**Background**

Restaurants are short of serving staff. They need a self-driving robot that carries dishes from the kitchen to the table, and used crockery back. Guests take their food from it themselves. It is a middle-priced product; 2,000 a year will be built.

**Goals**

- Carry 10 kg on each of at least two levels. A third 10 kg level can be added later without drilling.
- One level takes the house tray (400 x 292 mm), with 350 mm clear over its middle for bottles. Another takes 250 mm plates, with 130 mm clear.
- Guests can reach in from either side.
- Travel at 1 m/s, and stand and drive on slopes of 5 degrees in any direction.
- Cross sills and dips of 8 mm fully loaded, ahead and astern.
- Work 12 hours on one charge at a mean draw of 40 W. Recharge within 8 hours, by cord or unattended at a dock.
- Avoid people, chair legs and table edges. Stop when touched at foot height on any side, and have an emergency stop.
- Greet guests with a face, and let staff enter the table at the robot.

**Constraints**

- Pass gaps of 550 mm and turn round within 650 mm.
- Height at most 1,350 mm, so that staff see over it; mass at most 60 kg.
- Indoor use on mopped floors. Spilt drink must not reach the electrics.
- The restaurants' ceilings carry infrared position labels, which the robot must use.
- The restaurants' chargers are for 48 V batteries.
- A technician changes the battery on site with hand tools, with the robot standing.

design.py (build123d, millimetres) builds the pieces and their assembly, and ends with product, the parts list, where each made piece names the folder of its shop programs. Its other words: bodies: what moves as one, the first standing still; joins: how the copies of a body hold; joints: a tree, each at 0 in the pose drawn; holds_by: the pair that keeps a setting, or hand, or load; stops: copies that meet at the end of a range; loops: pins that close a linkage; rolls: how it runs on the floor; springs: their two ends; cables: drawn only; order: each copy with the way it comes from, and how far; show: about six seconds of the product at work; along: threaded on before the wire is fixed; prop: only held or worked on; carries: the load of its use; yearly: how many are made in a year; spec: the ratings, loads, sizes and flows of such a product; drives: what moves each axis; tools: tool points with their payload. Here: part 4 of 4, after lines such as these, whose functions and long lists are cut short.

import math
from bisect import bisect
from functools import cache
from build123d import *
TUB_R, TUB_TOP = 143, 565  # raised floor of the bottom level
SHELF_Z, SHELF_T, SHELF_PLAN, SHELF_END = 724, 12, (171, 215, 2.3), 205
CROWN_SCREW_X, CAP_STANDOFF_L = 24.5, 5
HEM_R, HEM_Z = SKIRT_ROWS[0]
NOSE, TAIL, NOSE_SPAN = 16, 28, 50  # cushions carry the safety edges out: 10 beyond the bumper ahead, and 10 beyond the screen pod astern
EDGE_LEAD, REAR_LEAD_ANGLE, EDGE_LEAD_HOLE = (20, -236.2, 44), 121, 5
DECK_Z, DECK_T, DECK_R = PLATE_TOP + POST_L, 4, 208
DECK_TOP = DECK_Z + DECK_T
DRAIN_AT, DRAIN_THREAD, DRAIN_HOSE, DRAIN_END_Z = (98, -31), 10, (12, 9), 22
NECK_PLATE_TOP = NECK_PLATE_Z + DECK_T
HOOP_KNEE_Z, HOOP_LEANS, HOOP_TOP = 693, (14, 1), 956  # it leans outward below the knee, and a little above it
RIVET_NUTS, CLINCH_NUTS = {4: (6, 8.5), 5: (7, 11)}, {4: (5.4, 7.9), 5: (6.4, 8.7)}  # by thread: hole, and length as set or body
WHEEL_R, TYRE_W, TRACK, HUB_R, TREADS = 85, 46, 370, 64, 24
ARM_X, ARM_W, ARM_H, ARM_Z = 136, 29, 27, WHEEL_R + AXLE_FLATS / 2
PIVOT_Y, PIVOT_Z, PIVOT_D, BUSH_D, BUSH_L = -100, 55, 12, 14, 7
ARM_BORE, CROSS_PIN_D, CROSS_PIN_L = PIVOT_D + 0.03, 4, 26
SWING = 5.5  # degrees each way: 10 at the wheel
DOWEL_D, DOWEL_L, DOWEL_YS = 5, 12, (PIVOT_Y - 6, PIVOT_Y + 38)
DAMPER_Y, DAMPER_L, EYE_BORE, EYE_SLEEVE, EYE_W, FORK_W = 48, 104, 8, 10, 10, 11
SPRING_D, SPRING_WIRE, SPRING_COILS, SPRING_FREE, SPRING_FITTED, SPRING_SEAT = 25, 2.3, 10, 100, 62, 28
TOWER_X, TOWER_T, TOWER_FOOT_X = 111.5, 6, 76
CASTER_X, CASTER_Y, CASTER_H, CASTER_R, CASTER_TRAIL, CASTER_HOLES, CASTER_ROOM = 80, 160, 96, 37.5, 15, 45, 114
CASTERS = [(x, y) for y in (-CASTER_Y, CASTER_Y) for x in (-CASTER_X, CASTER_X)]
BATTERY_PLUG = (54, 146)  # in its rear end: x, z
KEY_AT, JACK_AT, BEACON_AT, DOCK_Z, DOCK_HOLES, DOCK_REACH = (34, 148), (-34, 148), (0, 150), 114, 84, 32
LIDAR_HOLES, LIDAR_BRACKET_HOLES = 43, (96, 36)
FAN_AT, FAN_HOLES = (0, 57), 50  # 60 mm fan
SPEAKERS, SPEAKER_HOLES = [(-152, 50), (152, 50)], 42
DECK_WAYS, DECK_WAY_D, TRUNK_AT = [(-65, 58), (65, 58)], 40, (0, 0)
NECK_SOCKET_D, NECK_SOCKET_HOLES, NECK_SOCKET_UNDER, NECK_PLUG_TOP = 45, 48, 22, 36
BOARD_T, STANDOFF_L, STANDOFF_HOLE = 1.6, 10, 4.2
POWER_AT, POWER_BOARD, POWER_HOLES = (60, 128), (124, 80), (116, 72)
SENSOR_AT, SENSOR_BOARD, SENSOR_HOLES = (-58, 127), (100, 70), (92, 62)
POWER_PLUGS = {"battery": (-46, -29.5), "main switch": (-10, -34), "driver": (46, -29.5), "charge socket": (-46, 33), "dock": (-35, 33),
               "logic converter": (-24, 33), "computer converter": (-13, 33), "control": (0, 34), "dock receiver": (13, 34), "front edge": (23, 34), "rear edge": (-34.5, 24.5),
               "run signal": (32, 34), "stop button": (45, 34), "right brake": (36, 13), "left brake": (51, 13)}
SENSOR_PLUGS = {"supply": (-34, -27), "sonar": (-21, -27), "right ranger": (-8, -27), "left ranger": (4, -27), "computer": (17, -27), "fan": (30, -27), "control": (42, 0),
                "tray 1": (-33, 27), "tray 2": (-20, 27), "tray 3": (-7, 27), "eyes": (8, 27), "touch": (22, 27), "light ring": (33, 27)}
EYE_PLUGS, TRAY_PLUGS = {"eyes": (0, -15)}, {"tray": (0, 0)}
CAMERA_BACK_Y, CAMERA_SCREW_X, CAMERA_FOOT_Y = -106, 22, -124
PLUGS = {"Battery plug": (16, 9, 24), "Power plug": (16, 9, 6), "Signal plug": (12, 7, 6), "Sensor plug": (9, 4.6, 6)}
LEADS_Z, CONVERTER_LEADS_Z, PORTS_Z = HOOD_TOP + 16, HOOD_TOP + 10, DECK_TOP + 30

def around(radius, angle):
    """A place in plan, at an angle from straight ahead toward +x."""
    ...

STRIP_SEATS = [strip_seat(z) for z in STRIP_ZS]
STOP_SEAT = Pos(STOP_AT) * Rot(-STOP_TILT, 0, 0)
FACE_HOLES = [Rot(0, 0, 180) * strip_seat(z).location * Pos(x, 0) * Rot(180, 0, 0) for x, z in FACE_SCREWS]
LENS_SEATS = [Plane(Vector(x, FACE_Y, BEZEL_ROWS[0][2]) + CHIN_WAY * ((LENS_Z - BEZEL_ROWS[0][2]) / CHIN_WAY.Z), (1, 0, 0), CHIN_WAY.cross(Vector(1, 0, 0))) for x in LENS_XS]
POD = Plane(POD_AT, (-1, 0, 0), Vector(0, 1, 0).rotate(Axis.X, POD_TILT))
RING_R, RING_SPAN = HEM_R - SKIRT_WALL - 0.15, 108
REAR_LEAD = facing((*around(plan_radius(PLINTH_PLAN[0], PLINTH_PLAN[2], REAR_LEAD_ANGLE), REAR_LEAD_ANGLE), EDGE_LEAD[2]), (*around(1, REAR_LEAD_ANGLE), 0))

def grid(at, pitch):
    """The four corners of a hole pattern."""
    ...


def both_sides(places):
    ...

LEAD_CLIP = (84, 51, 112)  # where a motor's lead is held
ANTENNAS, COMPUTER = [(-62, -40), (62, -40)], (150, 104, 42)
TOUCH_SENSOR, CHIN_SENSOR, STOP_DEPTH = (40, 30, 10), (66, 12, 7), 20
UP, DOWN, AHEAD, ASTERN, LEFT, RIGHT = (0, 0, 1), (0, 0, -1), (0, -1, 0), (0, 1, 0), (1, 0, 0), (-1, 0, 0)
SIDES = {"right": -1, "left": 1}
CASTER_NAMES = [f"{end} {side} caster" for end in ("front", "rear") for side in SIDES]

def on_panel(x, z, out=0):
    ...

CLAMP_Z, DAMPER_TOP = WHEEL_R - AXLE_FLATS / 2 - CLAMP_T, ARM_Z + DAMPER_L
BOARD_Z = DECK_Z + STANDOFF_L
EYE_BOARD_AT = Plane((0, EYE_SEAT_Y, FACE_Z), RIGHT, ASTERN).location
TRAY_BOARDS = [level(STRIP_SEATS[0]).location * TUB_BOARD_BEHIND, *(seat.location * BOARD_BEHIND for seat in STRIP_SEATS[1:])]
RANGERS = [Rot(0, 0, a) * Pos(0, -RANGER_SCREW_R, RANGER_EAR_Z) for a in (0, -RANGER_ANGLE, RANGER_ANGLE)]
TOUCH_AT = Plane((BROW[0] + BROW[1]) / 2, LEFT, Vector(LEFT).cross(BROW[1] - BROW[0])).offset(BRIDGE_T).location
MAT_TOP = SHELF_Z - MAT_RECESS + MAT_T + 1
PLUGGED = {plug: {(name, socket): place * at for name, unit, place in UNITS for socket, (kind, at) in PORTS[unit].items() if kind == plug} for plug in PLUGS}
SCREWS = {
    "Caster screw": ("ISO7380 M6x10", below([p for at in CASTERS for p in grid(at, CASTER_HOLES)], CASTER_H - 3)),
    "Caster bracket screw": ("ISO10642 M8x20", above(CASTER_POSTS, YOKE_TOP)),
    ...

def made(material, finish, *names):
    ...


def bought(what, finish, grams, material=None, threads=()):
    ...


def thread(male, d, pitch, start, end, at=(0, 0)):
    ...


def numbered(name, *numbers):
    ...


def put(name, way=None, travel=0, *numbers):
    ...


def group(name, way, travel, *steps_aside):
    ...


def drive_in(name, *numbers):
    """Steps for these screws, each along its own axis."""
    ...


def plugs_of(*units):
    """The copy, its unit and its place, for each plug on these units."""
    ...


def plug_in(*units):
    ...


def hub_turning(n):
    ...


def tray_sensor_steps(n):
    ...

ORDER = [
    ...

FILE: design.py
    *group("neck", UP, 30,
           put("Neck plate"), put("Neck seal", UP, 10), put("Drain spout", DOWN, 10), put("Neck socket", UP, 30), *drive_in("Neck socket screw"),
           put("Hatch bracket", DOWN, 20, 2), *drive_in("Hatch bracket screw", 3, 4),
           put("Camera bracket", UP, 20), *drive_in("Camera bracket screw"),
           put("Depth camera", AHEAD, 50), *drive_in("Depth camera screw"), *plug_in("depth camera"), put("Riser", UP, 50, 1, 2, 3, 4), *drive_in("Riser screw")),
    *drive_in("Neck plate screw"), put("Drain hose", DOWN, 430),
    *group("skirt", UP, 280, put("Skirt"), put("Light ring", DOWN, 20), put("LED strip", DOWN, 20), put("Skirt lid", RIGHT, 20)),
    *group("collar", AHEAD, 160, put("Collar"), put("Depth window", ASTERN, 30)), *drive_in("Collar screw"), *drive_in("Skirt screw"),
    *group("upper frame", UP, 30,
           put("Hoop", None, 0, 1, 2), put(["Lower rail-1", "Upper rail-1"], ASTERN, 30), put(["Lower rail-2", "Upper rail-2"], AHEAD, 30),
           put("Hoop rivet nut", UP, 12, 1, 2, 3, 4), put("Shell shim", AHEAD, 10, 1, 2, 5, 6), put("Shell shim", ASTERN, 10, 3, 4, 7, 8),
           put("Rail rivet nut", ASTERN, 15, 1, 2, 5, 6), put("Rail rivet nut", AHEAD, 15, 3, 4, 7, 8),
           put("Cable clip", AHEAD, 25, 1, 3), put("Cable clip", ASTERN, 25, 2, 4)),
    put("Hoop washer", UP, 20, 1, 2, 3, 4), *drive_in("Hoop screw"), put("Neck plug", UP, 20),
    *group("lower liner", UP, 520,
           put("Lower liner"), put("Tub plug", UP, 10), put("Tub sensor strip", STRIP_SEATS[0].z_dir, 12), put("Sensor strip", STRIP_SEATS[1].z_dir, 12, 1)),
    put("Tub washer", UP, 35, 1, 2, 3, 4), *drive_in("Tub screw"), put("Well plug", UP, 15, 1, 2, 3, 4),
    *group("head bridge", UP, 230,
           put("Head bridge"), put("Cap standoff", DOWN, 25, 1, 2), put(["Label camera-1", "Touch sensor-1"], UP, 30), put("Touch pad", UP, 30),
           *drive_in("Label camera screw"),
           *group("upper liner", DOWN, 240, put("Upper liner"), put("Sensor strip", STRIP_SEATS[2].z_dir, 12, 2)), *drive_in("Liner screw")),
    *drive_in("Bridge screw"), *plug_in("label camera", "touch sensor"), *tray_sensor_steps(1), *tray_sensor_steps(2), *tray_sensor_steps(3),
    put("Front shell", AHEAD, 260), put("Rear shell", ASTERN, 260), *drive_in("Lower shell screw"), *drive_in("Upper shell screw"),
    *group("head cap", UP, 160,
           put("Head cap"), put("Emergency stop button", STOP_SEAT.z_axis.direction, 40), put("Stop button nut", -STOP_SEAT.z_axis.direction, 40), *plug_in("stop button")),
    put("Cap washer", UP, 25, 1, 2), *drive_in("Cap screw"), put("Crown window", UP, 10),
    *group("face", AHEAD, 40,
           put("Face bezel"), put("Chin depth sensor", ASTERN, 50), put("Face lens", LENS_SEATS[0].z_dir, 10, 1, 2, 3), put("Face window", AHEAD, 10), put("Face mask", AHEAD, 10),
           *group("eyes", ASTERN, 50, put("Eye board"), put("Eye matrix", AHEAD, 10, 1, 2)), *drive_in("Eye board screw"), *plug_in("chin sensor")),
    *drive_in("Face screw"), put("Well plug", FACE_HOLES[0].z_axis.direction, 15, 5, 6),
    put("Screen pod", ASTERN, 70), *drive_in("Pod screw"), *group("screen", POD.z_dir, 30, put("Touch screen"), *plug_in("screen")),
    put("Shelf spacer", ASTERN, 15, 1, 2), put("Shelf spacer", AHEAD, 15, 3, 4),
    *(step for n, way in ((1, ASTERN), (2, AHEAD)) for step in group(f"shelf bracket {n}", way, 20, put("Shelf bracket", None, 0, n), put("Shelf nut", DOWN, 10, n, n + 2))),
    *drive_in("Shelf bracket screw"),
    *group("shelf", RIGHT, 300, put("Shelf plate"), put("Shelf", UP, 15)), put("Shelf washer", UP, 10, 1, 2, 3, 4), *drive_in("Shelf screw"),
    put("Battery", ASTERN, 400),
    *group("battery keeper", ASTERN, 130, put("Battery keeper"), put("Battery pad", AHEAD, 10, 2)), *drive_in("Battery keeper screw"), *plug_in("battery"),
    *group("service panel", ASTERN, 60,
           put("Service panel"), put("Dock receiver", ASTERN, 40), put("Dock receiver nut", AHEAD, 30),
           put(["Main switch-1", "Charge socket-1", "Dock contacts-1"], ASTERN, 40), put(["Main switch nut-1", "Charge socket nut-1"], AHEAD, 30), *drive_in("Dock contact screw")),
    *drive_in("Panel screw"), put("Hatch", ASTERN, 100), *drive_in("Hatch screw"),
    *({"put": names, "path": [[0, 0, 30], [-330, 0, 0]]} for names in (["Tub mat-1"], ["Shelf mat-1"], ["Tray-1"], ["Jug-1", "Drink-1"])),
]


def cable(d, *corners, colour="black"):
    """A sheathed cable along these corners, each rounded to four diameters."""
    spots = [Vector(corner) for corner in corners]
    legs = [b - a for a, b in zip(spots, spots[1:])]
    turns = [0, *(4 * d * math.tan(math.radians(a.get_angle(b) / 2)) for a, b in zip(legs, legs[1:])), 0]
    shares = [1, *(min(1, leg.length / (a + b)) for leg, a, b in zip(legs, turns, turns[1:])), 1]
    turns = [turn * min(a, b) for turn, a, b in zip(turns, shares, shares[1:])]
    through = []
    for spot, leg, a, b in zip(spots, legs, turns, turns[1:]):
        way = leg.normalized()
        for along in (a, leg.length - b) if leg.length - a - b > 0.5 else (a,):
            through.append(["frame", [round(v, 2) for v in spot + way * along], [round(v, 4) for v in way]])
    return {"d": d, "finish": f"{colour} rubber", "through": through}


def socket(board_at, plugs, name, z):
    """From a socket on one of the deck's boards straight up to z."""
    return [Vector(board_at) + Vector(*plugs[name], height) for height in (BOARD_Z + BOARD_T, z)]


def power(name, z):
    return socket(POWER_AT, POWER_PLUGS, name, z)


def sensor(name, z):
    return socket(SENSOR_AT, SENSOR_PLUGS, name, z)


def deck_way(side, lane, high, low):
    """Down through the right or the left grommet."""
    return [Vector(DECK_WAYS[side == "left"]) + Vector(*lane, z) for z in (high, low)]


def plug_end(unit, socket, out=0):
    """Where a lead leaves its plug, or so much further out."""
    return next(spot_on(places[unit, socket], 0, 0, PLUGS[kind][2] + out) for kind, places in PLUGGED.items() if (unit, socket) in places)


def from_rear_port(name, lane_y, low):
    end = plug_end("computer", name)
    return [end, *deck_way("right", (end.X - DECK_WAYS[0][0], lane_y), PORTS_Z, low)]


def from_front_port(name):
    bend = plug_end("computer", name, 20)
    return [plug_end("computer", name), bend, (bend.X, bend.Y, 330)]


def to_converter(unit, name, z):
    bend = plug_end(unit, name, 16)
    return [(bend.X, bend.Y, z), bend, plug_end(unit, name)]


def panel_cable(d, name, high, lane, low, loop, at, depth, **colour):
    """From the power board to a unit on the service panel, by a loop (x, y, y) whose slack lets the panel be laid aside."""
    down, (x, near, far), end = deck_way("left", lane, high, low), loop, spot_on(on_panel(*at), 0, 0, -depth)
    return cable(d, *power(name, high), *down, (down[1].X, near, low), (x, near, low), (x, far, low), (end.X, far, low), (end.X, far, end.Z), end, **colour)


def slack(x, y, z, reach):
    """A loop in a wall: the cap or the face is plugged while it is held off its seat."""
    return [(x, y, z), (x + reach, y, z), (x + reach, y, z + 25), (x, y, z + 25)]


def to_neck(x, y):
    """Up into the neck socket."""
    return [(x, y, z) for z in (400, NECK_PLATE_TOP - NECK_SOCKET_UNDER)]


def up_wall(x, end):
    """From the neck plug, between the hoops, up the front (-1) or the rear (1) wall."""
    return [(x, end * y, z) for y, z in ((7, NECK_PLATE_TOP + NECK_PLUG_TOP), (7, 500), (150, 528), (206, 578), (WALL_WAY_Y, HOOP_KNEE_Z))]


def spot_on(place, *at):
    return (place * Pos(*at)).position


def to_ranger(n, z):
    foot = spot_on(RANGERS[n], 0, 0, -18)
    return [(foot.X, foot.Y, z), foot]


def to_tray_board(n, x):
    plug = spot_on(TRAY_BOARDS[n], *TRAY_PLUGS["tray"], BOARD_T)
    if n == 0:
        return [*up_wall(x, 1)[:3], (x, plug.Y + 18, plug.Z - 20), plug + Vector(0, 18, 0), plug]
    return [*up_wall(x, 1), (x, WALL_WAY_Y, plug.Z - 45), (0, WALL_WAY_Y, plug.Z), plug]


def motor_cable(side):
    """It hangs in a free bow between its clip and the hollow axle."""
    s, (x, y, _) = SIDES[side], LEAD_CLIP
    lead = cable(6, plug_end("driver", f"{side} motor"), (s * x, y, LEADS_Z), (s * x, y, WHEEL_R), (s * x, y - 24, WHEEL_R))
    lead["through"] += [[f"{side} swing arm", [s * out, 0, WHEEL_R], [s, 0, 0]] for out in (TOWER_X, ARM_X - ARM_W / 2 + 8)]
    return lead


def brake_cable(side, high):
    """A motor's three phases, tapped in its plug and led to the power board."""
    end = plug_end("driver", f"{side} motor") + Vector(0, 0, 5.5)
    return cable(4, *power(f"{side} brake", high), *deck_way(side, (SIDES[side] * 14, end.Y - DECK_WAYS[0][1]), high, end.Z), end)


WALL_WAY_Y, TRAY_LANES = 230, (0, -6, 6)
EYE_PLUG = spot_on(EYE_BOARD_AT, *EYE_PLUGS["eyes"], BOARD_T)

# Each cable is sheathed and carries both leads of what it feeds. Small sensors and switches in the base have captive leads. The plugs on the boards' keyed sockets are not drawn
# All that goes to the loop passes the neck socket and its plug. That harness is made on the bench, and each of its leads ends in a keyed plug.
# Rails
#   48 V drive, 10 A (fuse 15 A): battery, power board, main switch, two DC relays (200 V, 20 A) in series, motor driver.
#     After a reset the supervisor precharges the driver through a MOSFET and a resistor, for half a second at most.
#   48 V auxiliary, 1.3 A (fuse 3 A): power board, both converters, the relays' coils, and the supervisor's own 5 V regulator.
#   54.6 V charge, 3 A (fuse 5 A): charge socket or dock contacts, a diode for each on the power board, battery.
#   12 V, 5 A: 12 V converter, computer; from the computer on to the screen and, as USB 5 V, to the lidar and the cameras.
#   5 V, 1.5 A (fuse 2 A): 5 V converter, sensor board.
# Drivers and inputs
#   Hub motors (three phases, Hall sensors, encoder): the motor driver's two channels, by the motor cables. It ramps at 0.5 m/s2, and takes sills at 0.3 m/s.
#   Brake: the driver holds the wheels. Without drive power two relays (power board J13, J14) short the phases: on 5 degrees the loaded robot creeps at about 0.15 m/s,
#     and it can be pushed aside slowly. There is no friction brake.
#   Motor driver: the computer's CAN port. Lidar, depth camera, label camera, chin sensor: its USB ports. Screen: its Ethernet port. Speakers: its amplifier.
#   Stop button: power board J6, one contact for each relay. The run signal (J11) falls, the driver brakes, and about a second later the relays open.
#     The supervisor reads both contacts and both relays, and closes these again only after a reset on the screen.
#   Safety edges: power board J7 (front half) and J15 (rear half), at 5 V. The supervisor drops the run signal; after that the robot may only creep away from the edge
#     that was pressed, and not at all while both are. It reverses at 0.1 m/s. The face and the band overhang the front edge: walls and glass are kept off by lidar and sonar.
#   Charging: the supervisor reads both inlets, and a live charger's cord holds the first relay and the precharge open. Dock receiver: power board J12.
#   Supervisor's serial link: sensor board J13 to power board J8. If it falls silent, the drives stop.
#   Sensor board: sonar J2, infrared rangers J3 and J4, computer J5, fan J6, tray sensors J7 to J9, eyes J10, touch sensor J11, light ring J12.
CABLES = [
    cable(6, *power("battery", 290), *deck_way("left", (-12, -2), 290, 212),
          *((BATTERY_PLUG[0], 180, z) for z in (212, BATTERY_PLUG[1])), plug_end("battery", "supply"), colour="red"),
    panel_cable(6, "main switch", 298, (0, -12), 205, (-50, 100, 166), KEY_AT, 26, colour="red"),
    cable(6, *power("driver", 290), *deck_way("left", (15, 4), 290, LEADS_Z), plug_end("driver", "supply"), colour="red"),
    cable(4, *power("logic converter", 308), *deck_way("left", (-8, -11), 308, 209), *to_converter("5 V", "in", 209)),
    cable(4, *power("computer converter", 308), *deck_way("left", (8, -10), 308, 212), *to_converter("12 V", "in", 212)),
    panel_cable(4, "charge socket", 316, (-13, 8), 223, (-72, 106, 176), JACK_AT, 14),
    panel_cable(4, "dock", 316, (-7, 14), 218, (-62, 112, 181), (0, DOCK_Z), 0),
    panel_cable(3, "dock receiver", 284, (-1, 9), 228, (-52, 118, 191), BEACON_AT, 14, colour="grey"),
    cable(3, *power("front edge", 284), *deck_way("left", (5, 6), 284, 199), (72, -110, 199), (EDGE_LEAD[0], -206, 186), (EDGE_LEAD[0], -206, EDGE_LEAD[2]),
          Vector(EDGE_LEAD) - Vector(0, NOSE, 0)),
    cable(3, *power("rear edge", 276), (77, 100, 276), *deck_way("left", (12, 11), 276, 222), (78, 106, 222), spot_on(REAR_LEAD, 0, 0, -32) + Vector(0, 0, 222 - EDGE_LEAD[2]),
          spot_on(REAR_LEAD, 0, 0, -32), REAR_LEAD.position),
    cable(3, *power("run signal", 280), *deck_way("left", (7, 15), 280, LEADS_Z), plug_end("driver", "run signal"), colour="grey"),
    cable(3, *power("control", 280), *sensor("control", 280)[::-1], colour="grey"),
    *(motor_cable(side) for side in SIDES), brake_cable("right", 322), brake_cable("left", 302),
    cable(4, *from_rear_port("supply", -8, 213.5), *to_converter("12 V", "out", 213.5)),
    cable(3, *from_rear_port("CAN", 4, LEADS_Z), plug_end("driver", "CAN"), colour="grey"),
    cable(4, *from_rear_port("lidar", -12, plug_end("lidar", "USB").Z), plug_end("lidar", "USB", 30), plug_end("lidar", "USB"), colour="grey"),
    cable(4, *sensor("supply", 284), *deck_way("right", (-14, 2), 284, 212), *to_converter("5 V", "out", 212)),
    cable(3, *sensor("sonar", 276), *deck_way("right", (-3, 11), 276, 197), (-72, -100, 197), *to_ranger(0, 194), colour="grey"),
    cable(3, *sensor("right ranger", 276), *deck_way("right", (2, 5), 276, 202), (-70, -110, 202), *to_ranger(1, 198), colour="grey"),
    cable(3, *sensor("left ranger", 276), *deck_way("right", (10, 9), 276, 224), (60, -80, 224), (100, -131, 198), *to_ranger(2, 198), colour="grey"),
    cable(3, *sensor("computer", PORTS_Z), plug_end("computer", "sensor board"), colour="grey"),
    cable(2, *sensor("fan", 270), (-5, 98, 270), (-5, 98, DECK_TOP + 10), (-5, FAN_AT[1] + 30, DECK_TOP + 10)),
    cable(2, *sensor("light ring", 292), (-150, 105, 292), (*around(203, -88), 292), (*around(203, -88), HEM_Z - 1.3), (*around(RING_R - 8, -88), HEM_Z - 1.3)),
    *(cable(3, *(plug_end("computer", f"{side} speaker", out) for out in (0, 40)), (*at, PORTS_Z + 4), (*at, DECK_TOP + 21)) for side, at in zip(SIDES, SPEAKERS)),
    # To the neck socket
    cable(3, *power("stop button", 335), *to_neck(14, 7)),
    cable(4, *from_front_port("depth camera"), *to_neck(7, -14), colour="grey"),
    cable(4, *from_front_port("label camera"), *to_neck(14, -7), colour="grey"),
    cable(3, *from_front_port("chin sensor"), *to_neck(-7, -7), colour="grey"),
    cable(5, *from_front_port("screen"), (-34, 7, 372), *to_neck(-14, 7), colour="grey"),
    cable(3, *sensor("eyes", 300), *to_neck(0, -7)),
    cable(3, *sensor("touch", 285), (-12, -7, 345), *to_neck(-14, -7)),
    *(cable(3, *sensor(f"tray {n + 1}", 350 - 15 * n), *to_neck(x, 7)) for n, x in enumerate(TRAY_LANES)),
    # From the neck plug
    cable(3, *up_wall(14, 1), *slack(14, WALL_WAY_Y, 978, 65), (14, WALL_WAY_Y, 1030), (34, 222, 1058), (34, 201.5, 1127),
          plug_end("stop button", "contacts", 17), plug_end("stop button", "contacts")),
    cable(4, (7, -14, NECK_PLATE_TOP + NECK_PLUG_TOP), (7, -14, 506), plug_end("depth camera", "USB", 14), plug_end("depth camera", "USB"), colour="grey"),
    cable(4, *up_wall(14, -1), (14, -227, 1052), (27, -202, 1128), (27, -110, 1179.5), plug_end("label camera", "USB", 30), plug_end("label camera", "USB"), colour="grey"),
    cable(3, *up_wall(-7, -1), (-7, -WALL_WAY_Y, 968), (-80, -226, 968), (-80, -226, 1020), (-40, -226, 1020), plug_end("chin sensor", "USB", 16) - Vector(26, 0, 0),
          plug_end("chin sensor", "USB", 16), plug_end("chin sensor", "USB"), colour="grey"),
    cable(5, *up_wall(-14, 1), (-14, WALL_WAY_Y, 930), plug_end("screen", "link", 18), plug_end("screen", "link"), colour="grey"),
    cable(3, *up_wall(0, -1), (0, -WALL_WAY_Y, 920), *slack(0, -WALL_WAY_Y - 5, 968, 55), (0, -WALL_WAY_Y, EYE_PLUG.Z), EYE_PLUG),
    cable(3, *up_wall(-14, -1), (-14, -227, 1052), spot_on(TOUCH_AT, -10, -52, 4), plug_end("touch sensor", "link")),
    *(cable(3, *to_tray_board(n, x)) for n, x in enumerate(TRAY_LANES)),
]

HUB_MOTOR = "gearless brushless hub motor 48 V 200 W, 6 N m rated, 16 N m peak, 170 mm tyre, Hall sensors and 4096-count encoder, two 6003 ball bearings"
CASTER = "swivel plate castor, 75 mm elastic rubber wheel on ball bearings, with hair guards, 500 N"
DAMPER = "coil-over oil damper, 104 mm between eyes, 36 mm stroke"
STEEL, ALUMINIUM, WHITE, BLUE = "mild steel S235", "aluminium 6061-T6", "#f1eee8 plastic", "#2585d2 plastic"
RAILS = numbered("Lower rail", 1, 2) + numbered("Upper rail", 1, 2)
PLUGGED_INTO = {"battery": "Battery", "driver": "Motor driver", "5 V": "Converter 5 V", "12 V": "Converter 12 V", "computer": "Computer", "lidar": "Lidar",
                "depth camera": "Depth camera", "screen": "Touch screen", "label camera": "Label camera", "touch sensor": "Touch sensor",
                "chin sensor": "Chin depth sensor", "stop button": "Emergency stop button"}
EACH_SIDE = list(enumerate(SIDES.items(), 1))
EACH_CASTER = list(enumerate(zip(CASTER_NAMES, CASTERS), 1))

product = {
    "name": "Restaurant food delivery robot",
    "yearly": 2000,
    "pieces": {
        **made("ABS", WHITE, "Front shell", "Rear shell", "Head cap", "Lower liner", "Upper liner", "Face bezel", "Screen pod", "Shelf",
               "Base top", "Bumper", "Side cover", "Rear cover", "Plinth"),
        **made("ABS", BLUE, "Skirt", "Skirt lid", "Collar", "Hatch"),
        **made("PC", "black plastic", "Sensor strip", "Tub sensor strip"),
        **made("PC", "#1f5bff plastic", "Light ring"),
        **made("PC", "#5c1414 plastic", "Left corner window", "Right corner window"),
        **made("acrylic", "black plastic", "Depth window", "Face lens", "Crown window"),
        **made("acrylic", "clear", "Face window"),
        **made("PET", "black plastic", "Face mask"),
        **made("rubber EPDM", "black rubber", "Edge cushion", "Rear cushion"),
        **made("silicone", "#d3d6de rubber", "Shelf mat", "Tub mat"),
        **made("structural steel S355", "black paint", "Base plate", "Hoop"),
        **made("structural steel S355", "zinc steel", "Axle clamp"),
        **made(STEEL, "black paint", "Caster bracket", "Battery hood", "Battery cradle", "Battery keeper", "Service panel", "Panel foot", "Lidar bracket", "Camera bracket",
               "Lower rail", "Upper rail"),
        **made(STEEL, "zinc steel", "Left damper tower", "Right damper tower", "Pivot bracket", "Deck", "Neck plate", "Hatch bracket", "Head bridge"),
        **made(STEEL, "white paint", "Shelf bracket"),
        **made("free-cutting steel 11SMnPb30", "zinc steel", "Post", "Caster post"),
        **made("stainless steel 420", "stainless steel", "Pivot shaft"),
        **made(ALUMINIUM, "aluminium", "Swing arm", "Riser"),
        **made("aluminium 5052-H32", "aluminium", "Shelf plate"),
        **made("spring steel", "blackened steel", "Suspension spring"),
        **made("foam", "black rubber", "Battery pad"),
        **made("FR4", "green plastic", "Power board", "Sensor board", "Tray sensor board"),
        **made("FR4", "black plastic", "Eye board"),
        "Hub stator": bought(HUB_MOTOR, "steel", 1500, "steel"),
        "Hub rotor": bought(HUB_MOTOR, "aluminium", 555, "aluminium"),
        "Hub magnet ring": bought(HUB_MOTOR, "steel", 450, "steel"),
        "Hub bearing": bought(HUB_MOTOR, "steel", 39, "steel"),
        "Hub lip seal": bought(HUB_MOTOR, "black rubber", 4, "rubber NBR"),
        "Hub encoder": bought(HUB_MOTOR, "green plastic", 15, "FR4"),
        "Tyre": bought(HUB_MOTOR, "black rubber", 520, "rubber NR"),
        "Caster plate": bought(CASTER, "zinc steel", 140, "steel"),
        "Caster fork": bought(CASTER, "zinc steel", 170, "steel"),
        "Caster wheel": bought(CASTER, "dark grey rubber", 135, "PA6"),
        "Damper body": bought(DAMPER, "aluminium", 45, "aluminium", [thread(True, 18, 1, 18, 45)]),
        "Damper rod": bought(DAMPER, "chrome", 40, "steel"),
        "Preload nut": bought("knurled ring nut M18x1", "aluminium", 6, "aluminium", [thread(False, 18, 1, 0, 6)]),
        "Damper pin": bought("grooved clevis pin 8 x 32", "zinc steel", 14, "steel"),
        "Damper clip": {"bought": "DIN6799 6"},
        "Damper spacer": bought("spacer sleeve 16 x 8.4 x 19", "zinc steel", 22, "steel"),
        "Damper sleeve": bought("hardened spacer tube 10 x 8.1 x 11", "steel", 2, "steel"),
        "Damper washer": {"bought": "ISO7089 M8"},
        "Damper nut": {"bought": "ISO7040 M8"},
        "Pivot bush": bought("flanged plain bush 12 x 14 x 7, PTFE-lined bronze", "bronze", 3, "bronze"),
        "Cross pin": bought(f"spring pin ISO 8752 {CROSS_PIN_D} x {CROSS_PIN_L}", "blackened steel", 1.5, "steel"),
        "Pivot dowel": {"bought": f"ISO2338 {DOWEL_D}x{DOWEL_L}"},
        "Bump stop": bought("rubber buffer 20 x 15 with M6 stud", "black rubber", 12, "rubber NR", [thread(True, 6, 1, 0, 6)]),
        "Droop screw": {"bought": "ISO4017 M6x40"},
        "Droop lock nut": {"bought": "ISO4032 M6"},
        "Battery": bought("lithium-ion battery 48 V 14 Ah with protection board and thermistor", "#27496d plastic", 3600),
        "Motor driver": bought("two-channel brushless servo driver 48 V, 10 A a channel, with encoder and quick-stop inputs", "black paint", 450, "aluminium"),
        "Converter 5 V": bought("DC-DC converter 48 V to 5 V 5 A", "aluminium", 120, "aluminium"),
        "Converter 12 V": bought("DC-DC converter 48 V to 12 V 5 A", "aluminium", 120, "aluminium"),
        "Main switch": bought("key switch 19 mm, 60 V 15 A", "chrome", 35, "zinc", [thread(True, 19, 1, 0, -16)]),
        "Main switch nut": bought("panel nut M19x1", "chrome", 3, "brass", [thread(False, 19, 1, 0, 3)]),
        "Charge socket": bought("panel socket GX16, two poles, 7 A", "chrome", 12, "zinc", [thread(True, 16, 1, 0, -10)]),
        "Charge socket nut": bought("panel nut M16x1", "chrome", 3, "brass", [thread(False, 16, 1, 0, 3)]),
        "Dock contacts": bought("sprung two-pole charging contact block, 60 V 10 A", "brass", 95, "PA6"),
        "Dock receiver": bought("two-sector infrared receiver for a dock's beacon, M12, 5 V", "black plastic", 12, "PC", [thread(True, 12, 1, 0, -14)]),
        "Dock receiver nut": bought("panel nut M12x1", "chrome", 3, "brass", [thread(False, 12, 1, 0, 3)]),
        "Neck socket": bought("keyed circular flange socket with gasket, 61 poles, 5 A, IP67", "aluminium", 90, "aluminium", [thread(True, NECK_SOCKET_D, 1.5, 5, 18)]),
        "Neck plug": bought("keyed circular plug with coupling ring, 61 poles, 5 A, IP67", "aluminium", 90, "aluminium", [thread(False, NECK_SOCKET_D, 1.5, 6, 18)]),
        "Battery plug": bought("keyed cable plug with a grip, 60 V 30 A", "yellow plastic", 7, "PA6"),
        "Sensor plug": bought("keyed miniature cable plug, four poles, 60 V 1 A", "white plastic", 0.5, "PA6"),
        "Power plug": bought("keyed cable plug, 60 V 15 A", "yellow plastic", 3, "PA6"),
        "Signal plug": bought("keyed cable plug, 60 V 5 A", "black plastic", 2, "PA6"),

        "Neck seal": bought("self-adhesive closed-cell EPDM foam strip 4 x 3, cut to length", "black rubber", 4, "foam"),
        "Drain spout": bought("hose tail M10 for a 9 mm hose", "stainless steel", 10, "stainless steel 304", [thread(True, DRAIN_THREAD, 1.5, 0, DECK_T)]),
        "Drain hose": bought("silicone hose 9 x 12, cut to length", "white rubber", 24, "silicone"),
        "Well plug": bought("tapered plug for an 11 mm hole", "white rubber", 0.6, "silicone"),
        "Hoop washer": {"bought": "ISO7089 M8"},
        "Cap washer": {"bought": "ISO7089 M3"},
        "Shell shim": bought("self-adhesive laminated shim washer 12 x 6, peeled to size", "stainless steel", 0.7, "stainless steel 304"),
        "Shelf washer": {"bought": "ISO7089 M5"},
        "Grommet": bought("cable grommet 40 mm for 4 mm sheet", "black rubber", 5, "rubber EPDM"),
        "Cable clip": bought("self-adhesive wire saddle 36 x 9", "white plastic", 4, "PA6"),
        "Motor lead clip": bought("self-adhesive stand-off clip for 6 mm cable", "white plastic", 1.5, "PA6"),
        "Tub plug": bought("blind grommet for an 8 mm hole in a 3 mm wall", "white rubber", 0.5, "silicone"),
        "Tub washer": {"bought": "NYLON M4"},
        **{f"{part} rivet nut": bought(f"knurled flush-head rivet nut M{d}", "zinc steel", grams, "steel", [thread(False, d, pitch, -0.4 * RIVET_NUTS[d][1], -RIVET_NUTS[d][1])])
           for part, d, pitch, grams in (("Hoop", 4, 0.7, 1), ("Rail", 5, 0.8, 1.6))},
        "Board standoff": {"bought": f"STANDOFF M3x{STANDOFF_L}"},
        "Hood nut": {"bought": "CLINCH M4"},
        "Shelf nut": {"bought": "CLINCH M5"},
        "Cap standoff": {"bought": f"STANDOFF M3x{CAP_STANDOFF_L}"},
        "Computer": bought("embedded Linux computer 12 V 12 W with Wi-Fi, inertial unit and audio amplifier", "dark grey paint", 700, "aluminium",
                           [thread(True, 6.35, 0.7, COMPUTER[2], COMPUTER[2] + 6, at) for at in ANTENNAS]),
        "Antenna": bought("2.4 GHz stub antenna, SMA", "black plastic", 8, "ABS", [thread(False, 6.35, 0.7, 0, 7)]),
        "Fan": bought("fan 60 x 15, 5 V 1 W", "black plastic", 35, "PBT-GF30"),
        "Speaker": bought("speaker 52 mm, 4 ohm 3 W", "black paint", 85, "steel"),
        "Lidar": bought("lidar scanner 5 V 2 W, 25 m", "black plastic", 105, "aluminium", [thread(False, 3, 0.5, 0, 6, at) for at in grid((0, 0), LIDAR_HOLES)]),
        "Depth camera": bought("structured-light depth camera, USB 5 V 2 W", "black plastic", 160, "aluminium", [thread(False, 3, 0.5, 0, 6, at) for at in both_sides([(CAMERA_SCREW_X, 0)])]),
        "Label camera": bought("infrared label camera 120 degrees with LED ring, USB 5 V 2 W", "black plastic", 25),
        "Chin depth sensor": bought("miniature depth sensor module, USB 5 V 1 W", "black plastic", 7),
        "Touch sensor": bought("capacitive touch sensor module 5 V, self-adhesive", "black plastic", 8),
        "Touch pad": bought("conductive foam pad 30 x 20 x 12, self-adhesive", "grey rubber", 0.5, "foam"),
        "Ultrasonic sensor": bought("ultrasonic range sensor 5 V", "black plastic", 18, "ABS"),
        "Infrared sensor": bought("infrared range sensor 5 V", "black plastic", 14, "ABS"),
        **{name: bought(f"rubber safety edge 21 x 10 with a switch strip and 8k2 end resistor, 3 mm to switch, {length} long", "black rubber", 150, "rubber EPDM")
           for name, length in (("Safety edge", 810), ("Rear safety edge", 825))},
        "LED strip": bought("blue side-view LED strip 5 V 2 W, self-adhesive", "#40c0ff plastic", 14),
        "Eye matrix": bought("blue LED dot matrix 8 x 8, 1.2 inch", "#1838ff plastic", 8),
        "Touch screen": bought("7-inch Android touch screen 1024 x 600, 12 V 6 W", "black plastic", 260),
        "Emergency stop button": bought("latching emergency stop button 22 mm, two normally closed contacts, 60 V 3 A", "red plastic", 30, "PA6", [thread(True, 22, 1, 0, -STOP_DEPTH)]),
        "Stop button nut": bought("panel ring nut M22x1", "black plastic", 1, "PA6", [thread(False, 22, 1, 0, 3)]),
        "Shelf spacer": bought("spacer sleeve 8 x 5.3 x 10", "zinc steel", 2, "steel"),
        "Tray": {**bought("serving tray 400 x 290", "black plastic", 380, "PP"), "prop": True},
        "Jug": {**bought("glass jug of fruit tea", "clear", 650, "glass"), "prop": True},
        "Drink": {**bought("glass jug of fruit tea", "#c8961e plastic", 1200), "prop": True},
        **{name: {"bought": standard + (" with nylon patch" if "ISO" in standard else "")} for name, (standard, _) in SCREWS.items()},
        "Damper screw": {"bought": SCREWS["Damper screw"][0]},  # it has a lock nut
    },
    "bodies": {
        "frame": ["Base plate-1"],
        **{name: members for n, (side, _) in EACH_SIDE for name, members in {
            f"{side} swing arm": [f"Swing arm-{n}", f"Axle clamp-{n}", f"Hub stator-{n}", f"Hub encoder-{n}", f"Damper pin-{n}", f"Damper clip-{n}",
                                  f"Pivot shaft-{n}", f"Cross pin-{n}", *numbered("Axle clamp screw", 2 * n - 1, 2 * n)],
            f"{side} wheel": hub_turning(n),
            f"{side} damper": [f"Damper body-{n}", f"Preload nut-{n}", f"Suspension spring-{n}"],
            f"{side} damper rod": [f"Damper rod-{n}"]}.items()},
        **{f"{name} {part}": [f"Caster {part}-{n}"] for n, (name, _) in EACH_CASTER for part in ("fork", "wheel")},
    },
    "joins": [
        *([name, f"Hoop-{k}", "weld"] for name in RAILS for k in (1, 2)),  # MIG fillets
        *([f"Pivot bush-{n + k}", f"Pivot bracket-{n}", "press"] for n in (1, 2) for k in (0, 2)),
        *([f"Cross pin-{n}", f"Swing arm-{n}", "press"] for n in (1, 2)),
        *([f"Pivot dowel-{n}", "Base plate-1", "press"] for n in range(1, 5)),
        *([f"Well plug-{n}", "Lower liner-1" if n < 5 else "Upper liner-1", "press"] for n in range(1, 7)), ["Drain hose-1", "Drain spout-1", "press"],
        *([copy, f"{PLUGGED_INTO[unit]}-1", "press"] for copy, unit, _ in plugs_of(*PLUGGED_INTO)),
        *([f"Damper clip-{n}", f"Damper pin-{n}", "snap"] for n in (1, 2)),
        *([f"Board standoff-{n}", "Deck-1", "press"] for n in range(1, 9)),
        *([f"Hood nut-{n}", "Battery hood-1", "press"] for n in range(1, 9)),
        *([f"Shelf nut-{n + k}", f"Shelf bracket-{n}", "press"] for n in (1, 2) for k in (0, 2)),
        *([f"Hoop rivet nut-{n}", f"Hoop-{k}", "crimp"] for n, k in enumerate((1, 1, 2, 2), 1)),
        *([f"Rail rivet nut-{2 * n - k}", name, "crimp"] for n, name in enumerate(RAILS, 1) for k in (0, 1)),
        *([f"Cap standoff-{n}", "Head bridge-1", "press"] for n in (1, 2)),
        *([f"Eye matrix-{n}", "Eye board-1", "solder"] for n in (1, 2)),
        *([f"Battery pad-{n}", f"Battery {part}-1", "glue"] for n, part in enumerate(("cradle", "keeper", "hood", "hood"), 1)), ["Touch pad-1", "Touch sensor-1", "glue"],
        *([f"Cable clip-{n}", name, "glue"] for n, name in enumerate(RAILS, 1)),
        *([f"Motor lead clip-{n}", f"{side.title()} damper tower-1", "glue"] for n, (side, _) in EACH_SIDE),
        *([f"Face lens-{n}", "Face bezel-1", "glue"] for n in (1, 2, 3)),
        *([f"Shell shim-{2 * n - k}", name, "glue"] for n, name in enumerate(RAILS, 1) for k in (0, 1)),
        *([f"Sensor strip-{n}", f"{liner} liner-1", "glue"] for n, liner in enumerate(("Lower", "Upper"), 1)),
        *([f"{a}-1", f"{b}-1", "glue"] for a, b in (
            ("Tub sensor strip", "Lower liner"), ("Skirt lid", "Skirt"), ("Neck seal", "Neck plate"), ("Face window", "Face mask"),
            ("Face window", "Face bezel"), ("Chin depth sensor", "Face bezel"), ("Crown window", "Head cap"), ("Touch screen", "Screen pod"),
            ("Touch sensor", "Head bridge"), ("Depth window", "Collar"), ("Light ring", "Skirt"), ("LED strip", "Light ring"), ("Safety edge", "Plinth"),
            ("Edge cushion", "Plinth"), ("Edge cushion", "Safety edge"), ("Rear safety edge", "Plinth"), ("Rear cushion", "Plinth"), ("Rear cushion", "Rear safety edge"),
            ("Left corner window", "Bumper"), ("Right corner window", "Bumper"))),
        *([f"{a}-1", f"{b}-1", "rests"] for a, b in (("Tub mat", "Lower liner"), ("Shelf mat", "Shelf"), ("Tray", "Shelf mat"), ("Jug", "Tray"))),
    ],
    "joints": [
        *(joint for n, (side, s) in EACH_SIDE for joint in (
            {"name": f"{side} suspension", "type": "hinge", "on": "frame", "moves": f"{side} swing arm", "at": [s * ARM_X, PIVOT_Y, PIVOT_Z], "axis": LEFT,
             "range": [-SWING, SWING], "holds_by": [f"Suspension spring-{n}", f"Damper rod-{n}"]},  # the wheel follows dips and sills of 10
            {"name": f"{side} wheel", "type": "hinge", "on": f"{side} swing arm", "moves": f"{side} wheel", "at": [s * TRACK / 2, 0, WHEEL_R], "axis": LEFT},
            {"name": f"{side} damper eye", "type": "hinge", "on": f"{side} swing arm", "moves": f"{side} damper", "at": [s * ARM_X, DAMPER_Y, ARM_Z], "axis": LEFT},
            {"name": f"{side} damper stroke", "type": "slide", "on": f"{side} damper", "moves": f"{side} damper rod", "at": [s * ARM_X, DAMPER_Y, ARM_Z + 60], "axis": UP})),
        *(joint for _, (name, (x, y)) in EACH_CASTER for joint in (
            {"name": f"{name} swivel", "type": "hinge", "on": "frame", "moves": f"{name} fork", "at": [x, y, CASTER_H - 11], "axis": UP},
            {"name": f"{name} wheel", "type": "hinge", "on": f"{name} fork", "moves": f"{name} wheel", "at": [x, y + CASTER_TRAIL, CASTER_R], "axis": LEFT})),
    ],
    "loops": [{"between": [f"{side} damper rod", "frame"], "at": [s * ARM_X, DAMPER_Y, DAMPER_TOP], "axis": LEFT} for side, s in SIDES.items()],
    "stops": [{"joint": f"{side} suspension", "at": at, "between": [f"Swing arm-{n}", f"{stop}-{n}"]}
              for n, (side, _) in EACH_SIDE for at, stop in ((SWING, "Bump stop"), (-SWING, "Droop screw"))],
    "springs": [{"copy": f"Suspension spring-{n}", "from": [f"{side} damper", [s * ARM_X, DAMPER_Y, ARM_Z + SPRING_SEAT]],
                 "to": [f"{side} damper rod", [s * ARM_X, DAMPER_Y, ARM_Z + SPRING_SEAT + SPRING_FITTED]]} for n, (side, s) in EACH_SIDE],
    "drives": [{"joint": f"{side} wheel", "by": [f"Hub stator-{n}", f"Hub rotor-{n}"], "rated": 6, "peak": 16, "speed": round(math.degrees(1000 / WHEEL_R))}  # the driver's limit of 1 m/s
               for n, (side, _) in EACH_SIDE],
    "rolls": {"along": AHEAD, "wheels": [*([f"{side} wheel", f"Tyre-{n}"] for n, (side, _) in EACH_SIDE), *([f"{name} wheel", f"Caster wheel-{n}"] for n, (name, _) in EACH_CASTER)]},
    "tools": [{"on": "Shelf mat-1", "at": [0, 0, MAT_TOP], "payload_kg": 10}, {"on": "Tub mat-1", "at": [0, 0, MAT_TOP - SHELF_Z + TUB_TOP], "payload_kg": 10}],
    "carries": [{"on": ["Shelf-1"], "newtons": 100}, {"on": ["Tub mat-1"], "newtons": 100}],
    "cables": CABLES,
    "order": ORDER,
    "show": [
        {"light": True, "seconds": 0.4},
        {"move": {"roll": 300}, "seconds": 1.2},
        {"move": {f"{side} suspension": SWING for side in SIDES}, "seconds": 0.3},
        {"move": {f"{side} suspension": 0 for side in SIDES}, "seconds": 0.3},
        {"move": {"roll": 600}, "seconds": 1.2},
        {"move": {f"{name} swivel": 180 for name in CASTER_NAMES}, "seconds": 0.8},
        {"move": {"roll": 0}, "seconds": 2},
    ],
    "spec": {"size": [500, None, 1200], "grams": 50000, "volts": 48, "watts": 40, "run_hours": 12},
}
